**Background**
A brand that sells multirotor parts online needs a brushless outrunner motor for heavy-lift drones that spray crops and carry cargo. Builders and repairers buy motors singly by parcel and fit them to the brand's arms. We expect 6,000 a year.

**Goals**
- Turn a 30 inch propeller directly, with 15 kg of peak thrust. The structure must carry a 160 N pull.
- 110 rpm/V, or 4,880 rpm unloaded at 44.4 V. The 12-cell pack reaches 50.4 V when full.
- 3 N m lasting torque and 5.9 N m in short bursts, drawing 3 kW.
- Mass of 650 g with leads.
- A parcel knock that drives the rotor toward its mounting must not leave it rubbing.

**Constraints**
- No more than 105 mm across and 60 mm high above the mounting face, propeller fastening included.
- The arm bracket has four feet, open between them, with M4 screws on a 40 mm circle. Builders must be able to point the lead exit in steps of 90 degrees or finer.
- Leads leave on the bracket side, outside 30 mm radius, where 35 mm below the face is free. They end in the controller's keyed three-pole plug with 4 mm contacts.
- The propeller has a 10 mm bore, four M4 clearance holes on a 30 mm circle and a hub up to 7 mm thick.
- The controller reads rotor position from the idle phase and does the braking.
- Outdoor use from -10 to 60 °C, in rain and spray.

The maker has a general metal and plastics shop with machining, casting, presswork, moulding, printing, welding, heat treatment and coating. Its suppliers cover standard mechanical and electrical goods.

**Design reasoning**

**What the propeller asks**

At 5.9 N m and 4,100 rpm the shaft power is 5.9 × 429 rad/s = 2.5 kW. With a figure of merit of 0.65, a 30 inch disc of 0.456 m² turns that into about 144 N, just under 15 kg. The brand has therefore to be asked to recommend only propellers that reach 0.68, which gives 148 N. At 110 rpm/V the torque constant is 0.087 N m/A, so the peak takes 68 A (3 kW at 44.4 V) and the lasting 3 N m takes 35 A.

**A wide, flat motor**

The stator is 83 mm across with an 18 mm stack. At the air gap, 5.9 N m is 141 N over 4,720 mm², or 30 kPa, which is reasonable for an air-cooled burst.

A narrower motor could use the full 60 mm of height. That allows a 24 mm stack and a gap diameter of about 72 mm for the same shear. Around the same ventilated hub, however, the teeth would shrink from 11 mm long to about 5 mm, with less than half the room for copper.

**Forty poles, thin iron**

Thirty-six teeth face forty magnets. Half of a 5.6 mm magnet's flux returns through a 1.8 mm steel ring at 1.05 × 2.8 / 1.8 = 1.6 T. With 28 proportionally wider magnets the figure would be 2.3 T, and the ring would have to be thicker and heavier. The 2.8 mm teeth take a whole magnet's flux, or 1.05 × 5.6 / 2.8 = 2.1 T. They saturate, so the true gap field is below 1.05 T.

The price is frequency: 20 pole pairs at 4,000 rpm give 1,333 Hz. The laminations are therefore 0.2 mm electrical steel (NO20 strip, worked at the shop's M270-35A settings), 88 to a stack. That makes 528,000 a year, which is work for a progressive die. Bonding varnish on the strip joins the stack, and epoxy powder insulates it.

**Five turns in delta**

Sixty turns a phase × 0.945 × 1.05 T × 83.5 mm × 18 mm gives 0.0895 V s/rad, or 107 rpm/V. A star winding with three turns would give 103, further from the target.

Each turn is four 0.6 mm strands. The bundle is 1.3 mm wide and the coated slot mouth 2.1 mm, so the wire is wound straight onto the teeth. A coil formed beforehand could not pass the tooth shoes.

Each strand is about 3.3 m long. That makes 50 milliohms a phase and 33 between leads, so 35 A loses about 40 W cold.

**Letting the air through**

Copper and iron together lose about 60 W cold at the lasting torque, and more when hot. A sealed shell of this size has 0.026 m² of surface. At 30 W/m²K it would run 77 K above the air, or 137 °C on a 60 °C day, with the coils hotter still. The magnets are a 150 °C grade.

The motor is therefore open. Air enters through 21 slots and eight windows in the base, passes the coils and hub ribs, and leaves through eight vents in the turning cap. Spray gets in too, so the core's slots and ends are coated, the coils varnished, the magnets plated, and the bearings stainless and sealed.

**Keeping the thrust off loose fits**

Two 12 × 24 × 6 bearings sit 20 mm apart between centres. The propeller pulls the cap against the shaft's collar. The pull then runs through the M5 screw, the retaining disc and the lower inner ring to the lower outer ring, which bears on a shoulder in the base. Thrust never relies on a press fit or on glue.

The upper outer ring slides. A wave washer under it, 1.4 mm free and 0.5 mm fitted, pushes with 34 × 0.9 = 31 N the same way as the thrust, so there is no end float.

A parcel knock pushes the other way, onto the lower ring's fit. On average that fit has 0.013 mm of interference, which about 40 K of warming removes, so the ring is also bonded. If the bond fails, the washer goes flat after 0.2 mm and its shoulder takes the load. The bell starts 0.8 mm above the base rim.

A spacer between the inner rings lets the screw be tightened to 3 N m, about 3 kN, without loading the balls.

**Torque goes round the shaft**

The ring drives the cap, and the propeller bolts to the cap, so no drive torque passes through the shaft. Four M4 screws at 2 N m clamp with about 10 kN. At a friction of 0.15 that holds 1.5 kN, against the 393 N that peak torque needs at 15 mm radius.

The cap's eight spokes are 4 mm wide and 5 mm deep. At peak torque each takes about 18 N over 20 mm, or 27 MPa.

The steel ring is pressed and bonded over the aluminium cap with at least 0.058 mm of interference. At -10 °C the aluminium shrinks more, but over 0.025 mm remains.

**How the metal pieces are made**

Base and cap are 6061-T6, turned and then milled. The air gap is only 0.5 mm, so the base's bearing and stator seats are cut in one chucking. Castings would still need all these seats machined. The ring is turned from S235 tube and coated. The shaft is 420 stainless, hardened and ground. The spacer and retaining disc are plain turned pieces, and the propeller plate is turned and drilled.

**Leads and the way out**

Three 14 AWG silicone leads are soldered to the coil tails under the stator and laced to it. A silicone bed on the base takes any pull before it reaches the joints. The leads leave through a rubber grommet that leans outward and stands about 6 mm below the face. Bends have a radius of at least three lead diameters.

The base has eight tapped holes for the bracket's four screws, so the exit can be turned in steps of 45 degrees.

**Assembly and service**

1. Press and bond the lower bearing into the base. Add spacer, washer and upper bearing, then tape the hub.
2. Lower the wound stator onto the hub with its leads through the bare exit, and bond it. Slide the grommet up the leads, fit the key pin and bed the leads.
3. Build and balance the bell. Fit the shim and lower the bell in a guided fixture, because the magnets pull hard.
4. Fit the disc and screw from below, then the propeller plate. Solder the plug on last, since it does not pass the grommet.

The bell comes off again by one screw. The upper bearing then slides out, but the lower one is bonded in. Changing the grommet means unsoldering the plug.

**Check against the brief**

None of the changes called for below is in the model yet: it still has the 18 mm stack with five turns and the heavier base.

- **Size:** met. The body is 92 mm across, of 105 allowed. It is 53 mm high over the spigot, and 54 mm over the propeller plate with a 7 mm hub fitted, of 60 allowed.
- **Mass:** missed. The pieces add up to about 720 g before the leads. The core at about 210 g, and the copper and base at about 100 g each, are where to save. The 650 g figure stays as the target. Before release, at least 70 g and the weight of the leads must come off, through a lighter base and a shorter stack wound with six turns instead of five. The wire gets thinner and the iron works harder, so coil heat and both torques have to be worked out again.
- **Speed constant and unloaded speed:** missed on paper, and to be tested. The hand figure is 3 percent low. With six turns, a stack of 18 × 5/6 × 107/110 = 14.6 mm brings it to 110 rpm/V. Saturated teeth raise the real figure, so the field must be computed, and the teeth widened if need be, before that length is fixed.
- **Torque, 3 kW and 15 kg thrust:** to be tested on a dynamometer and a thrust stand. The thrust estimate has next to no margin: a propeller with a figure of merit of 0.68 gives 148 N against 15 kg, or 147 N. One with 0.65 gives 144 N and falls 2 percent short. Unless the brand rules it out, the motor needs 3 percent more shaft power.
- **160 N pull:** met. With the preload, the lower bearing sees 191 N. Its axial limit is about a quarter of a static rating of more than 1 kN, so over 250 N. The M5 screw clamps with 3 kN.
- **Parcel knock:** to be tested. The washer's shoulder is the second line of defence. The load on bond and balls has to be worked out for an agreed drop height.
- **Bracket and exit angle:** met, in 45 degree steps where 90 would do, with M4 holes on a 40 mm circle.
- **Lead exit and plug:** met. The grommet starts at 30.6 mm radius, outside the 30 mm, and leads and plug can hang within 30 mm of the face, where 35 is free. The plug's 60 V and 80 A cover the full pack's 50.4 V and the 68 A peak.
- **Propeller:** met. The spigot is 9.95 mm for the 10 mm bore. The M4 × 16 screws, on a 30 mm circle, engage 6 mm behind a 7 mm hub.
- **Control without a sensor:** met. Only the three phases leave the motor.
- **-10 to 60 °C, rain and spray:** the cap's fits stay tight, the shaft's by 0.021 − 0.010 mm at 80 °C; coil temperature and corrosion are to be tested. The bare tooth faces need lacquer, and the blackened screws a zinc-flake coat. The open housing also admits dust.

Tilting loads from fast manoeuvres act on bearings only 20 mm apart, and these also need a sum from the propeller's inertia and a test.

design.py (build123d, millimetres) builds the pieces and their assembly, and ends with product, the parts list, where each made piece names the folder of its shop programs. Its other words: bodies: what moves as one, the first standing still; joins: how the copies of a body hold; joints: a tree, each at 0 in the pose drawn; flexible: thin and springy; cables: drawn only; order: each copy with the way it comes from, and how far; show: about six seconds of the product at work; stands: false if it is held, hung or bolted down; mounted: what a wall, door or bench holds; part_of: the larger machine; in_place: wound, tied or threaded where it sits; yearly: how many are made in a year; spec: the ratings, loads, sizes and flows of such a product; drives: what moves each axis; tools: tool points with their payload; tolerances: datums, sizes and fits that matter, by piece.

FILE: design.py
"""Drone outrunner: 36 teeth, 40 magnets, 3 kW peak from a 12-cell pack."""
import math
from build123d import *

# The motor's own frame: z runs from the mounting face to the propeller, +x points at the lead exit.
AXIS_HEIGHT = 130
EXIT_ANGLE = 115
UP = (Align.CENTER, Align.CENTER, Align.MIN)
LEAD_IN = 0.4  # chamfer at the mouth of every fit
EDGE, RING_EDGE = 0.3, 0.2  # broken edges
GLUE = 0.03  # bond line
M4_PITCH, M4_MOUTH = 0.7, 4.5

# Bearings 6901 and the stack that the retaining screw clamps. The lower one is fast in the base and locates the rotor;
# the upper one's outer ring slides, and a wave washer pushes it the way the propeller pulls
BEARING_BORE, BEARING_D, BEARING_W = 12, 24, 6
FAST_SEAT_D, FAST_SEAT_BAND = BEARING_D - 0.015, [-0.013, 0.008]  # 24 N7
SLIDING_SEAT_D, SLIDING_SEAT_BAND = BEARING_D + 0.015, [-0.008, 0.013]  # 24 G7, greased
INNER_RING_D, SEAL_D, SEAL_RECESS = 15.8, 21, 0.2
LOWER_BEARING_Z, UPPER_BEARING_Z = 4, 24
WASHER_D, WASHER_BORE, WASHER_T, WASHER_WAVES = 23.6, 19.6, 0.3, 3
# The washer stays elastic when flat, and backs up the lower seat: a load toward the base reaches its shoulder before the bell meets the rim
WASHER_FREE, WASHER_H, WASHER_RATE = 1.4, 0.5, 34
WASHER_Z, TUBE_BORE = UPPER_BEARING_Z - WASHER_H, 21
SPACER_Z = LOWER_BEARING_Z + BEARING_W
SPACER_D, SPACER_BORE, SPACER_L = 15, 12.2, UPPER_BEARING_Z - SPACER_Z
SPACER_COLLAR_D, SPACER_COLLAR_L = TUBE_BORE - 0.6, 7
SHIM_Z, SHIM_D, SHIM_T = UPPER_BEARING_Z + BEARING_W, 18, 1

# Stator core
STATOR_D, STACK_H, TEETH = 83, 18, 36
STACK_Z, STATOR_BORE, YOKE_D = 13, 57, 61
TOOTH_W, SHOE_T, SLOT_MOUTH, SLOT_FILLET = 2.8, 0.8, 2.4, 0.3
STATOR_BORE_BAND = [-0.035, 0.05]  # 0.01 to 0.125 of play on the hub, filled by the bond
LAMINATIONS, LAMINATION_T = 88, 0.2
COAT_T, COAT_BORE = 0.15, STATOR_BORE + 2.4  # epoxy coat, masked at the bore and the seat
PIN_D, PIN_L = 2, 6  # keys the core to the hub
TOOTH_PITCH = 360 / TEETH

# Base
BODY_D, FACE_D, CHAMFER_H = 92, 80.6, 6.5
PLATE_T, RECESS_D = 3, 82
RIM_H, RIM_STEPS = 10.7, [(86, 5), (89.4, 7.5)]  # bore and floor of each step inside the rim
SLOTS, SLOT_PITCH, SLOT_INNER_R, SLOT_DEPTH, SPOKE_W = 21, 15.25, 27.7, 3.7, 2.7
MOUNT_HOLES, MOUNT_PCD, MOUNT_THREAD = 8, 40, 4  # M4 on a 40 circle, for the arm's bracket
MOUNT_TAPPED, MOUNT_DRILLED = 6.3, 7.6
WINDOW_R, WINDOW_WEB, WINDOW_FILLET = (15.8, 24.2), 8.3, 1.7
EXIT_X, EXIT_SIZE, EXIT_FILLET = 36.5, (11, 13.8), 3.3
SHOULDER_D, HUB_D, HUB_H, HUB_FLOOR = STATOR_BORE + 1.4, STATOR_BORE - 2 * GLUE, 28, 9.5
HUB_UNDERCUT = [(HUB_D - 0.6, STACK_Z), (HUB_D - 0.6, STACK_Z + 0.7), (HUB_D, STACK_Z + 1.5)]  # clears the core's edge
TUBE_D, TUBE_H = 28, SHIM_Z
POCKET_R, RIB_W, POCKET_FILLET = (14.2, 27), 1.6, 3.3  # air passages between the hub's ribs
SLOT_ANGLES = [180 + SLOT_PITCH * (k - SLOTS // 2) for k in range(SLOTS)]

# A flyer winder lays the strands in hand; together they are 1.3 wide and pass a coated slot mouth of 2.1.
STRAND_D = 0.6
STRAND_PITCH, TURN_PITCH = 0.67, 1.42
STRANDS = {1: (-1, -1), 2: (-1, 1), 3: (1, -1), 4: (1, 1)}  # places in the bundle, along and across the first tooth
TURNS, COIL_ROOT_R = 5, 33.3
GROUPS, GROUP_TEETH = 4, 3
FIRST_TOOTH = {"A": -120, "B": -150, "C": -180}  # degrees from the lead exit
STRAND_BEND, CROSS_Z, YOKE_Z, YOKE_R = 0.9, 9.25, 12.15, 30.8
# The crossover to the next group of a phase lies on the coils' ends, then on the yoke, and is varnished to both:
# radius, degrees past the group's first tooth, height
CROSSOVER = [(39.9, 27.2, CROSS_Z), (35.9, 47, CROSS_Z), (YOKE_R, 61, CROSS_Z), (YOKE_R, 68, CROSS_Z), (YOKE_R, 77, YOKE_Z), (YOKE_R, 86.2, YOKE_Z)]
BAND_T, BAND_Z = 0.25, SLOT_DEPTH + 0.3  # insulating band round the hub, beside the crossovers and leads

# Leads and their solder joints
LEAD_D = 3.5  # 14 AWG silicone wire
LEAD_BEND, LEAD_Z = 3 * LEAD_D, 6.2
JOINTS = {"U": (38.7, -90), "V": (35.7, -47), "W": (31.8, -77)}  # radius and angle of each sleeve
SLEEVE_L, SLEEVE_T = 11, 0.25
SOLDER_L, SOLDER_GRIP, TAIL_APART, TAIL_STRAIGHT = 6, 4, 1.68, 8.5
BUNDLE_D = STRAND_PITCH * math.sqrt(2) + STRAND_D + 2 * GLUE
TAIL_CROSS_Z = CROSS_Z - 0.2
# The first tails of B and C run to their joints in glass sleeves, varnished to the yoke and the wires that they pass: radius, angle, height
TAIL_SLEEVE_T, TAIL_SLEEVE_BEND = 0.2, 6
TAIL_WAYS = {"B": [(33.4, -141, 7.5), (33.6, -128, 7.5), (33.8, -114, 7.2), (35.5, -98, 7.2), (35.6, -84, 7.2), (35.2, -70, 6.9)],
             "C": [(31, -176.2, 11.8), (31, -160, 11.8), (31, -145, 11.8), (31, -130, 11.8), (31, -116, 11.8), (31.2, -98, 6.6)]}
# Lacing cord holds the three leads against the coils. From the root of one slot it goes under the leads, up the next slot and
# over the tooth between them: radius, degrees from that tooth, height
TIE_D, TIE_TEETH = 0.5, (-40, -70)
TIE_WAY = [(32.3, 5, 33.4), (32.3, 5, 8.3), (29.9, 5, 8.3), (29.9, 5, 3.8), (40.3, -5, 3.8), (41.8, -5, 6.2), (41.3, -5, 8.2),
           (38.3, -5, 8.6), (38.3, -5, 34.3), (32.3, 5, 34.3)]
ANCHOR_FROM, ANCHOR_ARC, ANCHOR_R, ANCHOR_TOP = -22, 6, SHOULDER_D / 2 + 0.3, 7.5  # the bed that takes a pull off the joints

# Grommet: a neck in the base and a boot that leans outward
BOOT_FOOT = (36.8, 0, 12.4, 14.8, 3.8)  # centre x, z, length, width and corner radius of a section
BOOT_HEAD = (42.2, -7, 11.6, 12.4, 5.4)
MOUTH_AT, MOUTH_LEAN = (39.8, 0, -2.8), 42
GROMMET_WALL, BARB, BARB_H = 1, 0.5, 0.8

# Rotor ring and magnets
RING_D, BELL_EDGE_Z = 91.6, 34.5
RING_BORE, RING_Z, RING_H = 88, 11.5, 22.5
MAGNETS, MAGNET_W, AIR_GAP = 40, 5.6, 0.5

# Rotor cap
CAP_Z, CAP_UNDER_Z, CAP_TOP_Z, CAP_FACE_D = RING_Z + RING_H, 36, 41, 81
CAP_SPIGOT_D, CAP_RECESS_D = RING_BORE + 0.08, 84.8  # a land of 2.6 above the magnets, 0.025 tight at the least at -10 C
FINGER_L, MAGNET_SEAT_W, MAGNET_TOP_Z = 2.5, MAGNET_W + 0.15, STACK_Z + STACK_H
CAP_HUB_D, CAP_HUB_Z, LIP_BORE, LIP_Z, PROP_SEAT_Z = 38, SHIM_Z + SHIM_T, 35.6, TUBE_H - 1, 44
CAP_POCKET_D, CAP_POCKET_PCD, CAP_POCKET_DEPTH = 8, 26.6, 10  # lighten the hub from below, between its threads
VENTS, VENT_R, BLADE_W, VENT_FILLET = 8, (21.8, 41.4), 4, 3.3
PROP_HOLES, PROP_PCD, PROP_THREAD = 4, 30, 4  # M4 on a 30 circle, for the propeller's hub

# Shaft, solid from the propeller's side so that it holds no rain
SHAFT_Z, JOURNAL_D, SHAFT_SEAT_D = 5.8, BEARING_BORE - 0.01, BEARING_BORE + 0.04
JOURNAL_BAND = [-0.004, 0.004]  # 12 g5
COLLAR_D, COLLAR_SEAT_D, COLLAR_Z, COLLAR_T = 15.5, 16, PROP_SEAT_Z - 2.1, 1.6
PROP_BORE, PROP_HUB_T = 10, 7  # bore and thickest hub of the propeller
SPIGOT_D, SHAFT_TOP_Z = PROP_BORE - 0.05, PROP_SEAT_Z + PROP_HUB_T + 2  # it passes the hub and centres the plate
SHAFT_TAPPED, SHAFT_DRILLED = 11, 14
SHAFT_FILLET = 0.5  # the relief under the collar has this radius too
RELIEF_D = SHAFT_SEAT_D - 2 * SHAFT_FILLET

# Retaining disc and its countersunk screw, tightened to 3 N m
DISC_D, DISC_Z, DISC_SINK_D = 23, 1.2, 11.4
DISC_T, DISC_LAND_D, DISC_PILOT_D, DISC_PILOT_L, DISC_HOLE = 2.3, 15.5, BEARING_BORE - 0.1, 1, 5.5
SCREW_D, SCREW_PITCH, SCREW_L, SCREW_HEAD_D, SCREW_LAND, SCREW_KEY = 5, 0.8, 12, 10, 0.3, 3
SCREW_Z = DISC_Z + (DISC_SINK_D - SCREW_HEAD_D) / 2 - SCREW_LAND

PLATE_D, PROP_PLATE_T, PLATE_BORE, PLATE_HOLE = 42, 3, PROP_BORE + 0.2, 4.5
PROP_SCREW_L, PROP_HEAD_D, PROP_KEY = PROP_PLATE_T + PROP_HUB_T + 6, 9, 2.5

# Three-pole plug at the leads' end
PLUG_SIZE, PLUG_KEY, PLUG_WALL, PLUG_SOCKET = (21, 9, 18), 2.5, 1, 9
CONTACT_D, CONTACT_PITCH, CONTACT_Z, CONTACT_L = 4, 6, 1, 13
PLUG_AT = (-13, -25, 0)

# Corners of each lead's way from its joint out through the grommet (radius, angle, height), then hanging (from the motor's centre)
LEAD_STRAIGHT, HANGING_BEND, PLUG_STRAIGHT, LEAD_STEP = 7.5, 20, 8, 4
LEAD_WAYS = {
    "U": [(40.5, -60.7, 6.7), (39.6, -48.4, 6.3), (42, -26.2, 7), (38.6, -13.5, 6.9), (38.1, -6, 5.2), (39.6, 4.5, -4.3)],
    "V": [(37.3, -25, 6.5), (34.5, -9.7, 7.2), (35.3, 2.8, -2.2)],
    "W": [(32.5, -58.2, 6.2), (33.4, -29.6, 5.6), (31.2, -12.1, 7), (32.8, 3.6, 6.5), (37.6, 5.6, -0.8)],
}
HANGING = {
    "U": [(-21.7, -8, -45.5), (-31.8, -17.2, -57.2), (-30.3, -25, -81)],
    "V": [(-17.1, -9.6, -38.4), (-11.1, -20.3, -57.2), (-10.8, -22.4, -85)],
    "W": [(-23, -15, -38.7), (-22.3, -21.2, -51.3), (-10.5, -28, -82.1)],
}


def polar(radius, angle, z=0):
    return Vector(radius, 0, z).rotate(Axis.Z, angle)


def section(points):
    """Half of a turned piece's section, from (diameter, z) corners; a third number is the radius of the hollow that leads there."""
    with BuildSketch(Plane.XZ) as half:
        with BuildLine():
            for (d0, z0, *_), (d1, z1, *radius) in zip(points, points[1:] + points[:1]):
                RadiusArc((d0 / 2, z0), (d1 / 2, z1), *radius) if radius else Line((d0 / 2, z0), (d1 / 2, z1))
        make_face()
    return half.sketch


def circles(part, *places):
    """The part's round edges at these (diameter, z)."""
    return [e for e in part.edges().filter_by(GeomType.CIRCLE) for d, z in places
            if abs(2 * e.radius - d) < 1e-3 and abs(e.arc_center.Z - z) < 1e-3]


def sectors(radii, count, web, corner):
    """Round-cornered openings between two radii, parted by parallel webs; the first web lies on +x."""
    with BuildSketch() as openings:
        Circle(radii[1])
        Circle(radii[0], mode=Mode.SUBTRACT)
        with PolarLocations(radii[1] / 2 + 1, count):
            Rectangle(radii[1], web, mode=Mode.SUBTRACT)
        fillet(openings.vertices(), corner)
    return openings.sketch


def base_slot():
    """A cooling slot on +x: round at its inner end, running out through the chamfer between parallel spokes."""
    half = math.radians(SLOT_PITCH / 2)
    centre = (SLOT_INNER_R - SPOKE_W / 2) / (1 - math.sin(half))
    inner, outer = (Vector(r, -SPOKE_W / 2).rotate(Axis.Z, SLOT_PITCH / 2) for r in (centre * math.cos(half), BODY_D / 2))
    with BuildSketch() as slot:
        with BuildLine():
            Polyline(inner, outer, (outer.X, -outer.Y), (inner.X, -inner.Y))
            ThreePointArc((inner.X, -inner.Y), (SLOT_INNER_R, 0), inner)
        make_face()
    return slot.sketch


def make_base():
    """Mounting plate, stator seat and bearing tube in one piece. The chamfer is cut bright after anodising."""
    (step_d, step_z), (rim_bore, rim_z) = RIM_STEPS
    with BuildPart() as base:
        revolve(section([
            (FAST_SEAT_D, 0), (FACE_D, 0), (BODY_D, CHAMFER_H), (BODY_D, RIM_H), (rim_bore, RIM_H), (rim_bore, rim_z),
            (step_d, rim_z), (step_d, step_z), (RECESS_D, step_z), (RECESS_D, PLATE_T), (SHOULDER_D, PLATE_T),
            (SHOULDER_D, STACK_Z), *HUB_UNDERCUT, (HUB_D, HUB_H), (TUBE_D, HUB_H), (TUBE_D, TUBE_H),
            (SLIDING_SEAT_D, TUBE_H), (SLIDING_SEAT_D, WASHER_Z), (TUBE_BORE, WASHER_Z), (TUBE_BORE, SPACER_Z),
            (FAST_SEAT_D, SPACER_Z)]), Axis.Z)
        chamfer(circles(base, (FAST_SEAT_D, 0), (SLIDING_SEAT_D, TUBE_H), (HUB_D, HUB_H)), LEAD_IN)
        with BuildSketch():
            with Locations(*[Rot(0, 0, angle) for angle in SLOT_ANGLES]):
                add(base_slot())
            with Locations((EXIT_X, 0)):
                RectangleRounded(*EXIT_SIZE, EXIT_FILLET)
        extrude(amount=SLOT_DEPTH, mode=Mode.SUBTRACT)
        extrude(sectors(WINDOW_R, MOUNT_HOLES, WINDOW_WEB, WINDOW_FILLET), HUB_FLOOR, dir=(0, 0, 1), mode=Mode.SUBTRACT)
        with BuildSketch(Plane.XY.offset(HUB_FLOOR)):
            add(sectors(POCKET_R, MOUNT_HOLES, RIB_W, POCKET_FILLET))
        extrude(amount=TUBE_H, mode=Mode.SUBTRACT)
        with Locations(Rot(180, 0, 0)), PolarLocations(MOUNT_PCD / 2, MOUNT_HOLES):
            CounterSinkHole(MOUNT_THREAD / 2, M4_MOUTH / 2, MOUNT_TAPPED, 90)
            Hole((MOUNT_THREAD - M4_PITCH) / 2, MOUNT_DRILLED)
        with Locations((STATOR_BORE / 2, 0, HUB_H)):
            Hole(PIN_D / 2 + GLUE, PIN_L)
    return base.part


def stator_slot(coat=0):
    """Corners of the winding slot between two teeth, on +x, inside a coat of this thickness."""
    flank = lambda r: Vector(r, -TOOTH_W / 2 - coat).rotate(Axis.Z, TOOTH_PITCH / 2)
    root, tip = flank(YOKE_D / 2 + coat), flank(STATOR_D / 2 - SHOE_T - coat)
    side = [(root.X, root.Y), (tip.X, tip.Y), (tip.X, SLOT_MOUTH / 2 - coat), (STATOR_D / 2 + 1, SLOT_MOUTH / 2 - coat)]
    return [(x, -y) for x, y in side] + side[::-1]


def core_outline(bore, coat=0):
    with BuildSketch() as slot:
        Polygon(*stator_slot(coat), align=None)
        fillet(slot.vertices(), SLOT_FILLET)
    with BuildSketch() as core:
        Circle(STATOR_D / 2)
        Circle(bore / 2, mode=Mode.SUBTRACT)
        with PolarLocations(0, TEETH, TOOTH_PITCH / 2):
            add(slot.sketch, mode=Mode.SUBTRACT)
    return core.sketch


def make_lamination():
    with BuildPart() as lamination:
        with BuildSketch():
            add(core_outline(STATOR_BORE))
            with Locations((STATOR_BORE / 2, 0)):
                Circle(PIN_D / 2 + GLUE, mode=Mode.SUBTRACT)
        extrude(amount=LAMINATION_T)
    return lamination.part


def make_core_insulation():
    """Green epoxy, fused on the slots and ends of the bonded stack."""
    with BuildPart() as coat:
        with BuildSketch(Plane.XY.offset(-COAT_T)):
            add(core_outline(COAT_BORE, COAT_T))
        extrude(amount=STACK_H + 2 * COAT_T)
        with BuildSketch():
            add(core_outline(STATOR_BORE))
        extrude(amount=STACK_H, mode=Mode.SUBTRACT)
    return coat.part


def make_hub_band():
    with BuildPart() as band:
        Cylinder(SHOULDER_D / 2 + GLUE + BAND_T, STACK_Z - COAT_T - BAND_Z, align=UP)
        Hole(SHOULDER_D / 2 + GLUE)
    return band.part


def joint_place(lead):
    """The middle of a sleeve: its z points along the lead toward the exit, its x outward."""
    radius, angle = JOINTS[lead]
    return Plane(polar(radius, angle, LEAD_Z), x_dir=polar(1, angle), z_dir=polar(1, angle + 90))


def in_joint(lead, side):
    """The straight end of a tail in a solder joint, tip last; side -1 lies toward the hub."""
    return [joint_place(lead).from_local_coords((side * TAIL_APART / 2, 0, along))
            for along in (-TAIL_STRAIGHT, SOLDER_GRIP - SOLDER_L + 1)]


def over(point, z):
    return Vector(point.X, point.Y, z)


def tails(phase):
    """Corners of a phase's first and last tail, each from under its slot to its joint. A lies from U to V, B from V to W, C from W to U."""
    sleeved = [polar(*corner) for corner in TAIL_WAYS.get(phase, [])]
    back = lambda lead: [over(in_joint(lead, 1)[0], TAIL_CROSS_Z), *in_joint(lead, 1)]
    return {
        "A": ([polar(37.3, -110, TAIL_CROSS_Z), *in_joint("U", -1)], back("V")),
        "B": ([*sleeved, *in_joint("V", -1)], back("W")),
        "C": ([*sleeved, *in_joint("W", -1)], in_joint("U", 1)),
    }[phase]


def coil_legs(phase, coil, place=(0, 0)):
    """Where a strand passes through the slots round a tooth of its phase: outward on a group's first tooth, back on the second the other way
    round, outward on the third. At each bend over the tooth it changes sides in the bundle. Place (0, 0) is the bundle's middle."""
    group, tooth = divmod(coil, GROUP_TEETH)
    hand, legs = (-1) ** tooth, []
    for k in range(2 * TURNS):
        along = COIL_ROOT_R + range(2 * TURNS)[::hand][k] * TURN_PITCH / 2
        across = hand * (-1) ** k * (TOOTH_W / 2 + COAT_T + GLUE + (STRAND_D + STRAND_PITCH) / 2)
        leg = Vector(along, across) + Vector(place[0], place[1] * (-1) ** k) * STRAND_PITCH / 2
        legs.append(leg.rotate(Axis.Z, FIRST_TOOTH[phase] - group * 360 / GROUPS - tooth * TOOTH_PITCH))
    return legs


def beside(leg, middle, way):
    """The corners of a strand that comes down a slot at leg and keeps its place in a bundle, which comes down at middle and goes on through way."""
    centres = [over(middle, STACK_Z), over(middle, way[0].Z), *way]
    headings = [(b - a).normalized() for a, b in zip(centres, centres[1:])]
    corners = [over(leg, STACK_Z)]
    for centre, before, after in zip(centres[1:], headings, headings[1:] + headings[-1:]):
        corners.append(corners[-1] + before * ((centre - corners[-1]).dot(before + after) / before.dot(before + after)))
    return corners[1:]


def link(phase, coil):
    """The bundle's way from under one coil into the next: over one tooth within a group, along the crossover between groups."""
    group, tooth = divmod(coil, GROUP_TEETH)
    entry = coil_legs(phase, coil + 1)[0]
    way = [over(entry, CROSS_Z)]
    if tooth == GROUP_TEETH - 1:
        way = [*[polar(r, FIRST_TOOTH[phase] - group * 360 / GROUPS - a, z) for r, a, z in CROSSOVER], over(entry, YOKE_Z)]
    return [*way, over(entry, STACK_Z)]


def strand_path(phase, strand):
    """The centre line of one strand: tail, twelve coils with their links, tail. Each crossover gives the bundle a quarter turn."""
    ends = (STACK_Z - COAT_T, STACK_Z + STACK_H + COAT_T)
    first_tail, last_tail = tails(phase)
    legs, coils = coil_legs(phase, 0, STRANDS[strand]), GROUPS * GROUP_TEETH
    corners = beside(legs[0], coil_legs(phase, 0)[0], first_tail)[::-1]
    with BuildLine() as path:
        for coil in range(coils):
            FilletPolyline(*corners, over(legs[0], ends[1]), radius=STRAND_BEND)
            for k in range(1, len(legs)):
                start, end = ends[k % 2], ends[1 - k % 2]
                TangentArc(over(legs[k - 1], start), over(legs[k], start), tangent=(0, 0, start - end))
                if k < len(legs) - 1:
                    Line(over(legs[k], start), over(legs[k], end))
            way = link(phase, coil) if coil < coils - 1 else last_tail
            corners = [over(legs[-1], ends[1]), *beside(legs[-1], coil_legs(phase, coil)[-1], way)]
            if coil < coils - 1:
                legs = min((coil_legs(phase, coil + 1, place) for place in STRANDS.values()), key=lambda new: (new[0] - corners[-1]).length)
                corners[-2:] = [over(legs[0], corners[-2].Z)]
        FilletPolyline(*corners, radius=STRAND_BEND)
    return path.wire()


def round_along(path, d, bore=0):
    with BuildPart() as swept:
        with BuildSketch(Plane(path @ 0, z_dir=path % 0)):
            Circle(d / 2)
            if bore:
                Circle(bore / 2, mode=Mode.SUBTRACT)
        sweep(path=path)
    return swept.part


def make_winding(phase, strand):
    return round_along(strand_path(phase, strand), STRAND_D)


def make_tail_sleeve(phase):
    corners = tails(phase)[0][:len(TAIL_WAYS[phase])]
    with BuildLine() as way:
        FilletPolyline((corners[0] * 3 + corners[1]) / 4, *corners[1:-1], (corners[-2] + corners[-1] * 3) / 4, radius=TAIL_SLEEVE_BEND)
    return round_along(way.wire(), BUNDLE_D + 2 * TAIL_SLEEVE_T, BUNDLE_D)


def make_lead_tie():
    with BuildLine() as way:
        FilletPolyline(*[polar(*corner) for corner in TIE_WAY], radius=1.5 * TIE_D)
    return round_along(way.wire(), TIE_D)


def make_solder_joint():
    """Two stripped tails and the stripped end of a lead, run together."""
    with BuildPart() as solder:
        Cylinder(LEAD_D / 2, SOLDER_L, align=UP)
        with GridLocations(TAIL_APART, 0, 2, 1):
            Cylinder(BUNDLE_D / 2, SOLDER_GRIP, align=UP, mode=Mode.SUBTRACT)
    return solder.part


def make_joint_sleeve():
    with BuildPart() as sleeve:
        Cylinder(LEAD_D / 2 + GLUE + SLEEVE_T, SLEEVE_L)
        Hole(LEAD_D / 2 + GLUE)
    return sleeve.part


def lead_line(lead):
    """A lead's centre line in the motor's frame: from its joint, round under the stator, through the grommet and down to its contact."""
    joint = joint_place(lead)
    outside = [Vector(p) + Vector(0, 0, AXIS_HEIGHT) for p in HANGING[lead]]
    outside += [CONTACTS[lead] + Vector(0, 0, z) for z in (PLUG_SIZE[2] + PLUG_STRAIGHT, CONTACT_L)]
    corners = [joint.origin + joint.z_dir, joint.origin + joint.z_dir * LEAD_STRAIGHT, *[polar(*corner) for corner in LEAD_WAYS[lead]],
               *[(MOTOR.inverse() * Pos(p)).position for p in outside]]
    with BuildLine() as way:
        FilletPolyline(*corners, radius=[LEAD_BEND] * (len(LEAD_WAYS[lead]) + 2) + [HANGING_BEND] * len(HANGING[lead]))
    return way.wire()


def make_lead_anchor():
    """Silicone adhesive that beds the three leads on the base, just before they turn into the grommet."""
    leads = [round_along(lead_line(lead), LEAD_D) for lead in JOINTS]
    with BuildPart() as bed:
        with BuildSketch(Plane.XZ.rotated((0, 0, ANCHOR_FROM))):
            with Locations((ANCHOR_R, PLATE_T)):
                Rectangle(RECESS_D / 2 - ANCHOR_R, ANCHOR_TOP - PLATE_T, align=Align.MIN)
        revolve(axis=Axis.Z, revolution_arc=ANCHOR_ARC)
        add(leads, mode=Mode.SUBTRACT)
    return bed.part


def oblong(x, z, length, width, corner, inset=0):
    with BuildSketch(Plane.XY.offset(z)) as outline:
        with Locations((x, 0)):
            RectangleRounded(length - 2 * inset, width - 2 * inset, corner - inset)
    return outline.sketch


def neck(z, inset=0):
    return oblong(EXIT_X, z, *EXIT_SIZE, EXIT_FILLET, inset)


def mouth():
    return Plane(MOUTH_AT, z_dir=Vector(0, 0, -1).rotate(Axis.Y, -MOUTH_LEAN))


def make_grommet():
    """Pushed in from the mounting face until its barb springs out behind the plate."""
    with BuildPart() as grommet:
        loft([oblong(*BOOT_FOOT), oblong(*BOOT_HEAD)], ruled=True)
        split(bisect_by=mouth(), keep=Keep.BOTTOM)
        extrude(neck(0), PLATE_T)
        with BuildPart() as barb:
            loft([neck(PLATE_T, -BARB), neck(PLATE_T + BARB_H, 0.3)], ruled=True)
            Cylinder(RECESS_D / 2 - 0.1, 2 * RIM_H, mode=Mode.INTERSECT)
        loft([neck(PLATE_T + BARB_H, GROMMET_WALL), neck(0, GROMMET_WALL), oblong(*BOOT_HEAD, GROMMET_WALL)], ruled=True, mode=Mode.SUBTRACT)
    return grommet.part


def make_rotor_ring():
    """The magnets' steel return path."""
    with BuildPart() as ring:
        Cylinder(RING_D / 2, RING_H, align=UP)
        Hole(RING_BORE / 2)
        chamfer(circles(ring, (RING_BORE, 0), (RING_BORE, RING_H)), LEAD_IN)
        chamfer(circles(ring, (RING_D, 0), (RING_D, RING_H)), RING_EDGE)
    return ring.part


def make_magnet():
    """An arc tile with parallel sides, drawn about the motor's axis."""
    with BuildPart() as magnet:
        with BuildSketch():
            Circle(RING_BORE / 2 - GLUE)
            Circle(STATOR_D / 2 + AIR_GAP, mode=Mode.SUBTRACT)
            Rectangle(RING_D, MAGNET_W, align=(Align.MIN, Align.CENTER), mode=Mode.INTERSECT)
        extrude(amount=STACK_H)
    return magnet.part


def make_rotor_cap():
    """Its deep spokes fan the coils, its fingers space the magnets, and the lip under its hub keeps spray off the bearing."""
    finger_z = MAGNET_TOP_Z - FINGER_L
    with BuildPart() as cap:
        revolve(section([
            (BEARING_BORE, CAP_HUB_Z), (LIP_BORE, CAP_HUB_Z), (LIP_BORE, LIP_Z), (CAP_HUB_D, LIP_Z),
            (CAP_HUB_D, CAP_UNDER_Z), (CAP_RECESS_D, CAP_UNDER_Z), (CAP_RECESS_D, finger_z), (CAP_SPIGOT_D, finger_z),
            (CAP_SPIGOT_D, CAP_Z), (RING_D, CAP_Z), (RING_D, BELL_EDGE_Z), (CAP_FACE_D, CAP_TOP_Z), (CAP_HUB_D, CAP_TOP_Z),
            (CAP_HUB_D, PROP_SEAT_Z), (COLLAR_SEAT_D, PROP_SEAT_Z), (COLLAR_SEAT_D, COLLAR_Z), (BEARING_BORE, COLLAR_Z)]), Axis.Z)
        chamfer(circles(cap, (BEARING_BORE, COLLAR_Z), (CAP_SPIGOT_D, finger_z)), LEAD_IN)
        with BuildSketch(Plane.XY.offset(CAP_UNDER_Z)):
            add(sectors(VENT_R, VENTS, BLADE_W, VENT_FILLET))
        extrude(amount=PROP_SEAT_Z, mode=Mode.SUBTRACT)
        with BuildSketch(Plane.XY.offset(finger_z)):
            with PolarLocations(RING_BORE / 2, MAGNETS):
                Rectangle(2 * MAGNET_SEAT_W, MAGNET_SEAT_W)
        extrude(amount=FINGER_L, mode=Mode.SUBTRACT)
        with Locations((0, 0, PROP_SEAT_Z)), PolarLocations(PROP_PCD / 2, PROP_HOLES):
            CounterSinkHole(PROP_THREAD / 2, M4_MOUTH / 2, counter_sink_angle=90)
        with Locations((0, 0, CAP_HUB_Z)), PolarLocations(CAP_POCKET_PCD / 2, PROP_HOLES, 180 / PROP_HOLES):
            Cylinder(CAP_POCKET_D / 2, CAP_POCKET_DEPTH, align=UP, mode=Mode.SUBTRACT)
    return cap.part


def make_shaft():
    """Pressed into the cap from above, so that the propeller's pull bears on its collar."""
    r, collar_top = SHAFT_FILLET, COLLAR_Z + COLLAR_T
    with BuildPart() as shaft:
        revolve(section([
            (SCREW_D, SHAFT_Z), (JOURNAL_D, SHAFT_Z), (JOURNAL_D, CAP_HUB_Z), (SHAFT_SEAT_D, CAP_HUB_Z + LEAD_IN),
            (SHAFT_SEAT_D, COLLAR_Z - 2 * r), (RELIEF_D, COLLAR_Z - r, r), (SHAFT_SEAT_D, COLLAR_Z, r), (COLLAR_D, COLLAR_Z),
            (COLLAR_D, collar_top), (SPIGOT_D + 2 * r, collar_top), (SPIGOT_D, collar_top + r, r), (SPIGOT_D, SHAFT_TOP_Z),
            (0, SHAFT_TOP_Z), (0, SHAFT_Z + SHAFT_DRILLED), (SCREW_D - SCREW_PITCH, SHAFT_Z + SHAFT_DRILLED),
            (SCREW_D - SCREW_PITCH, SHAFT_Z + SHAFT_TAPPED), (SCREW_D, SHAFT_Z + SHAFT_TAPPED)]), Axis.Z)
        chamfer(circles(shaft, (JOURNAL_D, SHAFT_Z), (SPIGOT_D, SHAFT_TOP_Z)), LEAD_IN)
    return shaft.part


def make_bearing_spacer():
    """Stands between the inner rings, so that the screw's pull passes by the balls. Its collar keeps it in line while the shaft is out."""
    with BuildPart() as spacer:
        Cylinder(SPACER_D / 2, SPACER_L, align=UP)
        collar_ends = [(SPACER_L + side * SPACER_COLLAR_L) / 2 for side in (-1, 1)]
        with Locations((0, 0, collar_ends[0])):
            Cylinder(SPACER_COLLAR_D / 2, SPACER_COLLAR_L, align=UP)
        Hole(SPACER_BORE / 2)
        chamfer(circles(spacer, (SPACER_BORE, 0), (SPACER_BORE, SPACER_L), *[(SPACER_COLLAR_D, z) for z in collar_ends]), LEAD_IN)
    return spacer.part


def make_wave_washer():
    """At its working height."""
    wave = (WASHER_H - WASHER_T) / 2
    rims = [Edge.make_spline([polar(d / 2, a, wave + wave * math.cos(math.radians(WASHER_WAVES * a))) for a in range(0, 360, 10)], periodic=True)
            for d in (WASHER_BORE, WASHER_D)]
    with BuildPart() as washer:
        extrude(Face.make_surface_from_curves(*rims), amount=WASHER_T, dir=(0, 0, 1))
    return washer.part


def make_retaining_disc():
    """Covers the lower bearing and bears on its inner ring only."""
    land = LOWER_BEARING_Z - DISC_Z
    with BuildPart() as disc:
        Cylinder(DISC_D / 2, DISC_T, align=UP)
        Cylinder(DISC_LAND_D / 2, land, align=UP)
        Cylinder(DISC_PILOT_D / 2, land + DISC_PILOT_L, align=UP)
        chamfer(circles(disc, (DISC_D, 0), (DISC_PILOT_D, land + DISC_PILOT_L)), EDGE)
        with Locations(Rot(180, 0, 0)):
            CounterSinkHole(DISC_HOLE / 2, DISC_SINK_D / 2, counter_sink_angle=90)
    return disc.part


def make_propeller_plate():
    with BuildPart() as plate:
        Cylinder(PLATE_D / 2, PROP_PLATE_T, align=UP)
        Hole(PLATE_BORE / 2)
        chamfer(circles(plate, (PLATE_D, PROP_PLATE_T), (PLATE_BORE, 0)), LEAD_IN)
        with Locations((0, 0, PROP_PLATE_T)), PolarLocations(PROP_PCD / 2, PROP_HOLES):
            CounterSinkHole(PLATE_HOLE / 2, PROP_HEAD_D / 2, counter_sink_angle=90)
    return plate.part


def countersunk_screw(d, length, head_d, land, key):
    with BuildPart() as screw:
        Cylinder(d / 2, length, align=(Align.CENTER, Align.CENTER, Align.MAX))
        chamfer(circles(screw, (d, -length)), d / 10)
        revolve(section([(0, 0), (head_d, 0), *[(head_d, -land)] * (land > 0), (0, -land - head_d / 2)]), Axis.Z)
        with BuildSketch():
            RegularPolygon(key / 2, 6, major_radius=False)
        extrude(amount=-0.4 * d, mode=Mode.SUBTRACT)
    return screw.part


def make_retaining_screw():
    return countersunk_screw(SCREW_D, SCREW_L, SCREW_HEAD_D, SCREW_LAND, SCREW_KEY)


def make_propeller_screw():
    return countersunk_screw(PROP_THREAD, PROP_SCREW_L, PROP_HEAD_D, 0, PROP_KEY)


def make_bearing_inner_ring():
    with BuildPart() as ring:
        Cylinder(INNER_RING_D / 2, BEARING_W, align=UP)
        Hole(BEARING_BORE / 2)
        chamfer(circles(ring, (BEARING_BORE, 0), (BEARING_BORE, BEARING_W)), 0.3)
    return ring.part


def make_bearing_outer_ring():
    """With its balls and its two seals, which lie a little below the faces."""
    with BuildPart() as ring:
        Cylinder(BEARING_D / 2, BEARING_W, align=UP)
        chamfer(circles(ring, (BEARING_D, 0), (BEARING_D, BEARING_W)), 0.3)
        Hole(INNER_RING_D / 2 + 0.05)
        with Locations((0, 0, 0), (0, 0, BEARING_W)):
            Cylinder(SEAL_D / 2, 2 * SEAL_RECESS, mode=Mode.SUBTRACT)
    return ring.part


def make_shim_ring():
    with BuildPart() as shim:
        Cylinder(SHIM_D / 2, SHIM_T, align=UP)
        Hole(BEARING_BORE / 2 + 0.03)
    return shim.part


def make_stator_pin():
    with BuildPart() as pin:
        Cylinder(PIN_D / 2, PIN_L, align=UP)
        chamfer(pin.edges().filter_by(GeomType.CIRCLE), 0.2)
    return pin.part


def make_plug_housing():
    """Its one cut corner keys it to the controller's socket."""
    with BuildPart() as housing:
        with BuildSketch() as outline:
            Rectangle(*PLUG_SIZE[:2])
            chamfer(outline.vertices().sort_by_distance(PLUG_SIZE)[0], PLUG_KEY)
            fillet(outline.vertices(), 1.5)
        extrude(amount=PLUG_SIZE[2])
        with BuildSketch():
            offset(outline.sketch, -PLUG_WALL)
        extrude(amount=PLUG_SOCKET, mode=Mode.SUBTRACT)
        with GridLocations(CONTACT_PITCH, 0, len(JOINTS), 1):
            Hole(CONTACT_D / 2)
    return housing.part


def make_plug_contact():
    with BuildPart() as contact:
        Cylinder(CONTACT_D / 2, CONTACT_L, align=UP)
        fillet(circles(contact, (CONTACT_D, 0)), 1.2)
    return contact.part


MOTOR = Pos(0, 0, AXIS_HEIGHT) * Rot(-90, 0, 0) * Rot(0, 0, EXIT_ANGLE)
CONTACTS = {lead: Vector(PLUG_AT) + Vector(CONTACT_PITCH * k, 0, CONTACT_Z) for lead, k in zip("UVW", (-1, 0, 1))}


def at(z, angle=0):
    return MOTOR * Pos(0, 0, z) * Rot(0, 0, angle)


def world(*point):
    return tuple((MOTOR * Pos(*point)).position)


def tapped(d, pitch, pcd, count, mouth_z, end_z):
    return [{"male": False, "d": d, "pitch": pitch, "from": tuple(polar(pcd / 2, 360 * k / count, mouth_z)), "to": tuple(polar(pcd / 2, 360 * k / count, end_z))}
            for k in range(count)]


def lead_cable(lead):
    way = MOTOR * lead_line(lead)
    steps = round(way.length / LEAD_STEP)
    return {"d": LEAD_D, "finish": "black rubber", "through": [["stator", tuple(way @ (k / steps)), tuple(way % (k / steps))] for k in range(steps + 1)]}

if __name__ == "__main__":
    lamination, magnet, prop_screw = make_lamination(), make_magnet(), make_propeller_screw()
    outer_ring, inner_ring, contact = make_bearing_outer_ring(), make_bearing_inner_ring(), make_plug_contact()
    solder, sleeve, tie = make_solder_joint(), make_joint_sleeve(), make_lead_tie()
    lamination_pitch = (STACK_H - LAMINATION_T) / (LAMINATIONS - 1)
    assembly = Compound(children=[
        at(0) * make_base(),  # Base-1
        at(0) * make_grommet(),  # Grommet-1
        *[at(STACK_Z + k * lamination_pitch) * lamination for k in range(LAMINATIONS)],  # Stator lamination
        at(STACK_Z) * make_core_insulation(),  # Core insulation-1
        at(HUB_H - PIN_L) * Pos(STATOR_BORE / 2, 0) * make_stator_pin(),  # Stator pin-1
        at(0) * make_winding("A", 1),  # Stator winding A1-1
        at(0) * make_winding("A", 2),  # Stator winding A2-1
        at(0) * make_winding("A", 3),  # Stator winding A3-1
        at(0) * make_winding("A", 4),  # Stator winding A4-1
        at(0) * make_winding("B", 1),  # Stator winding B1-1
        at(0) * make_winding("B", 2),  # Stator winding B2-1
        at(0) * make_winding("B", 3),  # Stator winding B3-1
        at(0) * make_winding("B", 4),  # Stator winding B4-1
        at(0) * make_winding("C", 1),  # Stator winding C1-1
        at(0) * make_winding("C", 2),  # Stator winding C2-1
        at(0) * make_winding("C", 3),  # Stator winding C3-1
        at(0) * make_winding("C", 4),  # Stator winding C4-1
        at(0) * make_tail_sleeve("B"),  # Tail sleeve B-1
        at(0) * make_tail_sleeve("C"),  # Tail sleeve C-1
        at(BAND_Z) * make_hub_band(),  # Hub band-1
        *[MOTOR * joint_place(lead).location * Pos(0, 0, 1 - SOLDER_L) * solder for lead in JOINTS],  # Solder joint
        *[MOTOR * joint_place(lead).location * sleeve for lead in JOINTS],  # Joint sleeve
        *[at(0, tooth) * tie for tooth in TIE_TEETH],  # Lead tie
        at(0) * make_lead_anchor(),  # Lead anchor-1
        *[at(z) * outer_ring for z in (LOWER_BEARING_Z, UPPER_BEARING_Z)],  # Bearing outer ring
        *[at(z) * inner_ring for z in (LOWER_BEARING_Z, UPPER_BEARING_Z)],  # Bearing inner ring
        at(SPACER_Z) * make_bearing_spacer(),  # Bearing spacer-1
        at(WASHER_Z) * make_wave_washer(),  # Wave spring washer-1
        at(SHIM_Z) * make_shim_ring(),  # Shim ring-1
        at(0) * make_shaft(),  # Shaft-1
        at(0) * make_rotor_cap(),  # Rotor cap-1
        at(RING_Z) * make_rotor_ring(),  # Rotor ring-1
        *[at(STACK_Z, k * 360 / MAGNETS) * magnet for k in range(0, MAGNETS, 2)],  # Magnet north
        *[at(STACK_Z, k * 360 / MAGNETS) * magnet for k in range(1, MAGNETS, 2)],  # Magnet south
        at(DISC_Z) * make_retaining_disc(),  # Retaining disc-1
        at(SCREW_Z) * Rot(180, 0, 0) * make_retaining_screw(),  # Retaining screw, thread lock-1
        at(PROP_SEAT_Z) * make_propeller_plate(),  # Propeller plate-1
        *[at(PROP_SEAT_Z + PROP_PLATE_T, k * 360 / PROP_HOLES) * Pos(PROP_PCD / 2, 0) * prop_screw for k in range(PROP_HOLES)],  # Propeller screw, thread lock
        Pos(PLUG_AT) * make_plug_housing(),  # Plug housing-1
        *[Pos(place) * contact for place in CONTACTS.values()],  # Plug contact
    ])

ALONG, BACK = [0, 1, 0], [0, -1, 0]  # toward the propeller, and toward the bracket
STACK = [f"Stator lamination-{k + 1}" for k in range(LAMINATIONS)]
WINDINGS = [[f"Stator winding {phase}{strand}-1" for strand in STRANDS] for phase in FIRST_TOOTH]
TIES = [f"Lead tie-{k + 1}" for k in range(len(TIE_TEETH))]
POLES = [f"Magnet {pole}-{k + 1}" for k in range(MAGNETS // 2) for pole in ("north", "south")]
PROP_SCREWS = [f"Propeller screw, thread lock-{k + 1}" for k in range(PROP_HOLES)]
PLUG = ["Plug housing-1", *[f"Plug contact-{k + 1}" for k in range(len(JOINTS))]]
ALLOY = {"material": "aluminium 6061-T6", "finish": "black anodised"}
BEARING = {"bought": "BEARING 6901", "finish": "steel"}  # ordered stainless, sealed, C3
GENERAL = "ISO 2768-fH"
MOTOR_PLUG = "keyed three-pole motor plug, 4 mm contacts, 60 V 80 A"

product = {
    "name": "Brushless outrunner drone motor",
    "yearly": 6000,
    "pieces": {
        "Base": {"folder": "base", **ALLOY, "threads": tapped(MOUNT_THREAD, M4_PITCH, MOUNT_PCD, MOUNT_HOLES, 0, MOUNT_TAPPED)},
        "Grommet": {"folder": "grommet", "material": "silicone", "finish": "black rubber"},
        # The strip is NO20, the 0.2 thick grade, which the shop works as M270-35A
        "Stator lamination": {"folder": "stator_lamination", "material": "electrical steel M270-35A", "finish": "steel"},
        "Core insulation": {"bought": "epoxy resin, coating powder, class H 180 C", "material": "epoxy", "finish": "#14281c plastic", "grams": 4.6},
        "Stator pin": {"bought": "ISO2338 2x6"},
        # Only the wire is bought, on reels. It is wound onto the coated teeth at assembly, since a coil bent beforehand can't pass their shoes
        **{f"Stator winding {phase}{strand}": {"bought": f"enamelled copper wire {STRAND_D}, class 200, IEC 60317-13", "material": "copper", "finish": "copper",
                                               "grams": 8.3, "flexible": True} for phase in FIRST_TOOTH for strand in STRANDS},
        **{f"Tail sleeve {phase}": {"bought": "silicone-coated glass sleeving 1.5, 200 C, 1.5 kV", "material": "glass braid", "finish": "black fabric", "grams": 0.1, "flexible": True}
           for phase in TAIL_WAYS},
        "Hub band": {"bought": "self-adhesive glass cloth insulating tape 9 x 0.25, 200 C, 2.5 kV", "material": "glass cloth", "finish": "black fabric", "grams": 0.6, "flexible": True},
        "Lead tie": {"bought": "aramid lacing cord 0.5, 250 C", "material": "aramid cord", "finish": "black fabric", "grams": 0.02, "flexible": True},
        "Solder joint": {"bought": "solder Sn96.5Ag3Cu0.5", "material": "tin", "finish": "tin", "grams": 0.4},
        "Joint sleeve": {"bought": "thin-wall heat-shrink tube 4.8/2.4, 175 C, 600 V", "material": "PVDF", "finish": "black plastic", "grams": 0.1, "flexible": True},
        "Lead anchor": {"bought": "silicone adhesive, neutral cure, 200 C", "material": "silicone", "finish": "black rubber", "grams": 0.2},
        "Bearing outer ring": {**BEARING, "grams": 7.5},
        "Bearing inner ring": {**BEARING, "grams": 3.5},
        "Bearing spacer": {"folder": "bearing_spacer", "material": "aluminium 6061-T6", "finish": "aluminium"},
        "Wave spring washer": {"bought": f"wave spring washer for bearing 6901, {WASHER_D} x {WASHER_BORE} x {WASHER_T}, {WASHER_FREE} free, {round(WASHER_RATE * (WASHER_FREE - WASHER_H))} N",
                               "material": "stainless spring steel 301", "finish": "stainless steel", "grams": 0.32, "flexible": True},
        "Shim ring": {"bought": "shim ring 12 x 18 x 1, steel, DIN 988", "material": "steel strip, cold rolled", "finish": "steel", "grams": 1.1},
        "Shaft": {"folder": "shaft", "material": "stainless steel 420", "finish": "stainless steel",
                  "threads": tapped(SCREW_D, SCREW_PITCH, 0, 1, SHAFT_Z, SHAFT_Z + SHAFT_TAPPED)},
        "Rotor cap": {"folder": "rotor_cap", **ALLOY, "threads": tapped(PROP_THREAD, M4_PITCH, PROP_PCD, PROP_HOLES, PROP_SEAT_Z, CAP_HUB_Z)},
        "Rotor ring": {"folder": "rotor_ring", "material": "mild steel S235", "finish": "black paint"},
        **{f"Magnet {pole}": {"bought": f"neodymium arc magnet N45SH 18 x 5.6 x 2, {pole} pole inward", "material": "neodymium", "finish": "nickel", "grams": 1.49}
           for pole in ("north", "south")},
        "Retaining disc": {"folder": "retaining_disc", "material": "steel C45", "finish": "blackened steel"},  # zinc plated and passivated black
        "Retaining screw, thread lock": {"bought": "DIN 7991 M5x12 countersunk socket screw, 10.9", "material": "alloy steel", "finish": "blackened steel", "grams": 2.3,
                                         "threads": [{"male": True, "d": SCREW_D, "pitch": SCREW_PITCH, "from": [0, 0, -SCREW_LAND - (SCREW_HEAD_D - SCREW_D) / 2], "to": [0, 0, -SCREW_L]}]},
        "Propeller plate": {"folder": "propeller_plate", **ALLOY},
        "Propeller screw, thread lock": {"bought": f"ISO10642 M{PROP_THREAD}x{PROP_SCREW_L}", "finish": "blackened steel"},
        "Plug housing": {"bought": MOTOR_PLUG, "material": "PA6", "finish": "black plastic", "grams": 2},
        "Plug contact": {"bought": MOTOR_PLUG, "material": "brass", "finish": "gold", "grams": 1.3},
    },
    "bodies": {
        "stator": ["Base-1"],
        "rotor": ["Rotor cap-1", "Rotor ring-1", *POLES, "Shaft-1", "Shim ring-1", "Bearing inner ring-1", "Bearing inner ring-2", "Bearing spacer-1",
                  "Retaining disc-1", "Retaining screw, thread lock-1", "Propeller plate-1", *PROP_SCREWS],
    },
    "joins": [
        *[[lower, upper, "glue"] for lower, upper in zip(STACK, STACK[1:])],  # the strip's bonding varnish
        [STACK[0], "Base-1", "glue"],  # the bond runs up the whole hub
        [STACK[0], "Core insulation-1", "glue"],  # fused on every sheet
        ["Stator pin-1", "Base-1", "glue"],
        *[[strand, "Core insulation-1", "glue"] for winding in WINDINGS for strand in winding],  # varnished and baked
        *[[f"Tail sleeve {phase}-1", f"Stator winding {phase}1-1", "glue"] for phase in TAIL_WAYS],  # varnished with the winding
        *[[f"Solder joint-{k + 1}", strand, "solder"] for k in range(len(JOINTS)) for back in (0, 1) for strand in WINDINGS[k - back]],
        *[[f"Joint sleeve-{k + 1}", f"Solder joint-{k + 1}", "glue"] for k in range(len(JOINTS))],  # shrunk on, then varnished with the winding
        *[[tie, f"Stator winding {phase}3-1", "tie"] for tie, phase in zip(TIES, "AB")],  # round the coil on its tooth
        ["Hub band-1", "Base-1", "glue"],
        ["Lead anchor-1", "Base-1", "glue"],
        ["Grommet-1", "Base-1", "snap"],
        # The lower outer ring and the rotor ring are bonded with retaining compound as they are pressed
        ["Bearing outer ring-1", "Base-1", "press"],
        ["Rotor cap-1", "Rotor ring-1", "press"],
        ["Shaft-1", "Rotor cap-1", "press"],
        *[[pole, "Rotor ring-1", "glue"] for pole in POLES],
    ],
    "joints": [{"name": "rotor", "type": "hinge", "on": "stator", "moves": "rotor", "at": world(0, 0, STACK_Z), "axis": ALONG}],
    "drives": [{"joint": "rotor", "by": [WINDINGS[0][0], "Rotor ring-1"], "rated": 3, "peak": 5.9, "speed": 4880 * 6, "brake": False}],
    "tools": [{"on": "Propeller plate-1", "at": world(0, 0, PROP_SEAT_Z + PROP_PLATE_T), "payload_kg": 15}],  # the propeller's peak thrust
    # Supply: three phases from the aircraft's speed controller on a 12-cell pack, 44.4 V (50.4 V full), 35 A lasting, 68 A peak.
    # Lead U feeds windings A and C, lead V feeds B and A, lead W feeds C and B. The controller reads the rotor's place from the
    # idle phase and does the braking and disarming, so the motor has no sensor, brake, board or stop button.
    "cables": [lead_cable(lead) for lead in JOINTS],
    "order": [
        {"put": ["Base-1"]},
        {"put": ["Bearing outer ring-1", "Bearing inner ring-1"], "from": BACK, "travel": 25},
        {"put": ["Bearing spacer-1"], "from": ALONG, "travel": 30},
        {"put": ["Wave spring washer-1"], "from": ALONG, "travel": 20},
        {"put": ["Bearing outer ring-2", "Bearing inner ring-2"], "from": ALONG, "travel": 35},
        {"put": ["Hub band-1"], "in_place": "wound"},
        {"group": "wound stator", "steps": [
            {"put": STACK[:1]},
            *[{"put": [sheet], "from": ALONG, "travel": 5} for sheet in STACK[1:]],
            {"put": ["Core insulation-1"], "in_place": "poured"},  # powder is melted on the hot stack
            *[{"put": [strand], "in_place": "wound"} for winding in WINDINGS for strand in winding],  # the four of a phase go on together
            *[{"put": [f"Tail sleeve {phase}-1"], "in_place": "threaded"} for phase in TAIL_WAYS],
            *[{"put": [f"Solder joint-{k + 1}"], "from": tuple((MOTOR * joint_place(lead).location).z_axis.direction), "travel": SOLDER_L}
              for k, lead in enumerate(JOINTS)],
            {"put": [f"Joint sleeve-{k + 1}" for k in range(len(JOINTS))], "in_place": "threaded"},
            {"put": TIES, "in_place": "tied"}]},
        # The laced leads ride on the stator. Their free ends go through the bare exit first, and the grommet is slid up over them afterwards.
        {"put": ["@wound stator"], "from": ALONG, "travel": 70},
        {"put": ["Grommet-1"], "from": BACK, "travel": 20},
        {"put": ["Stator pin-1"], "from": ALONG, "travel": 85},
        {"put": ["Lead anchor-1"], "in_place": "poured"},  # injected through the cooling slot beside it
        {"put": ["Shim ring-1"], "from": ALONG, "travel": 85},
        {"group": "bell", "steps": [
            {"put": ["Rotor cap-1"]},
            {"put": ["Shaft-1"], "from": ALONG, "travel": 45},
            {"put": ["Rotor ring-1"], "from": BACK, "travel": 15},
            {"put": POLES[::2], "from": BACK, "travel": 40},
            {"put": POLES[1::2], "from": BACK, "travel": 40}]},
        # The bell is balanced with dabs of filled epoxy, which differ from motor to motor and aren't listed
        {"put": ["@bell"], "from": ALONG, "travel": 160},
        {"put": ["Retaining disc-1"], "from": BACK, "travel": 40},
        {"put": ["Retaining screw, thread lock-1"], "from": BACK, "travel": 65},
        {"put": ["Propeller plate-1"], "from": ALONG, "travel": 220},
        {"put": PROP_SCREWS, "from": ALONG, "travel": 240},
        {"put": PLUG, "from": BACK, "travel": 15},  # soldered on last, since it doesn't pass the grommet
    ],
    # The seats of bearings, core and ring centre the air gap. The ring stays tight at -10 C, the shaft at 80 C.
    "tolerances": {
        "Base": {"general": GENERAL, "datums": [[TUBE_BORE / 2 + 0.5, 0, SPACER_Z], [FAST_SEAT_D / 2, 0, LOWER_BEARING_Z + BEARING_W / 2]], "features": [
            {"at": [0, 0, LOWER_BEARING_Z + BEARING_W / 2], "d": FAST_SEAT_D, "size": FAST_SEAT_BAND},
            {"at": [0, 0, UPPER_BEARING_Z + BEARING_W / 2], "d": SLIDING_SEAT_D, "size": SLIDING_SEAT_BAND, "position": 0.025},
            {"at": [-HUB_D / 2, 0, STACK_Z + STACK_H / 2], "size": "js7", "position": 0.03},
            {"at": [TUBE_BORE / 2 + 0.5, 0, WASHER_Z], "place": 0.05}]},
        "Stator lamination": {"general": GENERAL, "features": [
            {"at": [-STATOR_BORE / 2, 0, LAMINATION_T / 2], "size": STATOR_BORE_BAND},
            {"at": [-STATOR_D / 2, 0, LAMINATION_T / 2], "size": "js10", "position": 0.07}]},
        "Bearing spacer": {"general": GENERAL, "datums": [[SPACER_D / 2 - 0.5, 0, 0]], "features": [{"at": [SPACER_D / 2 - 0.5, 0, SPACER_L], "place": 0.05}]},
        "Rotor cap": {"general": GENERAL, "datums": [[BEARING_BORE / 2 + 1, 0, CAP_HUB_Z], [BEARING_BORE / 2, 0, CAP_UNDER_Z]], "features": [
            {"at": [BEARING_BORE / 2, 0, CAP_UNDER_Z], "size": "H6"}, {"at": [CAP_SPIGOT_D / 2, 0, CAP_Z - 1], "size": "js6", "position": 0.03}]},
        "Rotor ring": {"general": GENERAL, "features": [{"at": [RING_BORE / 2, 0, RING_H / 2], "size": "JS6"}]},
        "Shaft": {"general": GENERAL, "features": [
            {"at": [JOURNAL_D / 2, 0, UPPER_BEARING_Z], "size": JOURNAL_BAND, "ra": 0.4},
            {"at": [SHAFT_SEAT_D / 2, 0, CAP_UNDER_Z], "size": "h5", "position": 0.01},
            {"at": [SPIGOT_D / 2, 0, PROP_SEAT_Z + 1], "size": "js9", "position": 0.04}]},
        "Retaining disc": {"general": GENERAL, "features": [{"at": [DISC_PILOT_D / 2, 0, LOWER_BEARING_Z - DISC_Z + DISC_PILOT_L / 2], "size": "js9"}]},
    },
    "show": [{"move": {"rotor": 110}, "seconds": 1.5}, {"move": {"rotor": 1550}, "seconds": 3.5, "steady": True}, {"move": {"rotor": 1800}, "seconds": 1.5}],
    "stands": False,
    "mounted": ["Base-1"],
    "part_of": "multirotor drone",
    "spec": {"grams": 650, "volts": 44.4, "watts": 3000, "rpm": 4880, "use": "outdoor", "celsius": [-10, 60],
             "mates": [["Base-1", "PCD 40"], ["Base-1", "M4"], ["Rotor cap-1", "PCD 30"]],
             "loads": [{"on": "Propeller plate-1", "newtons": 160, "way": ALONG}]},
}
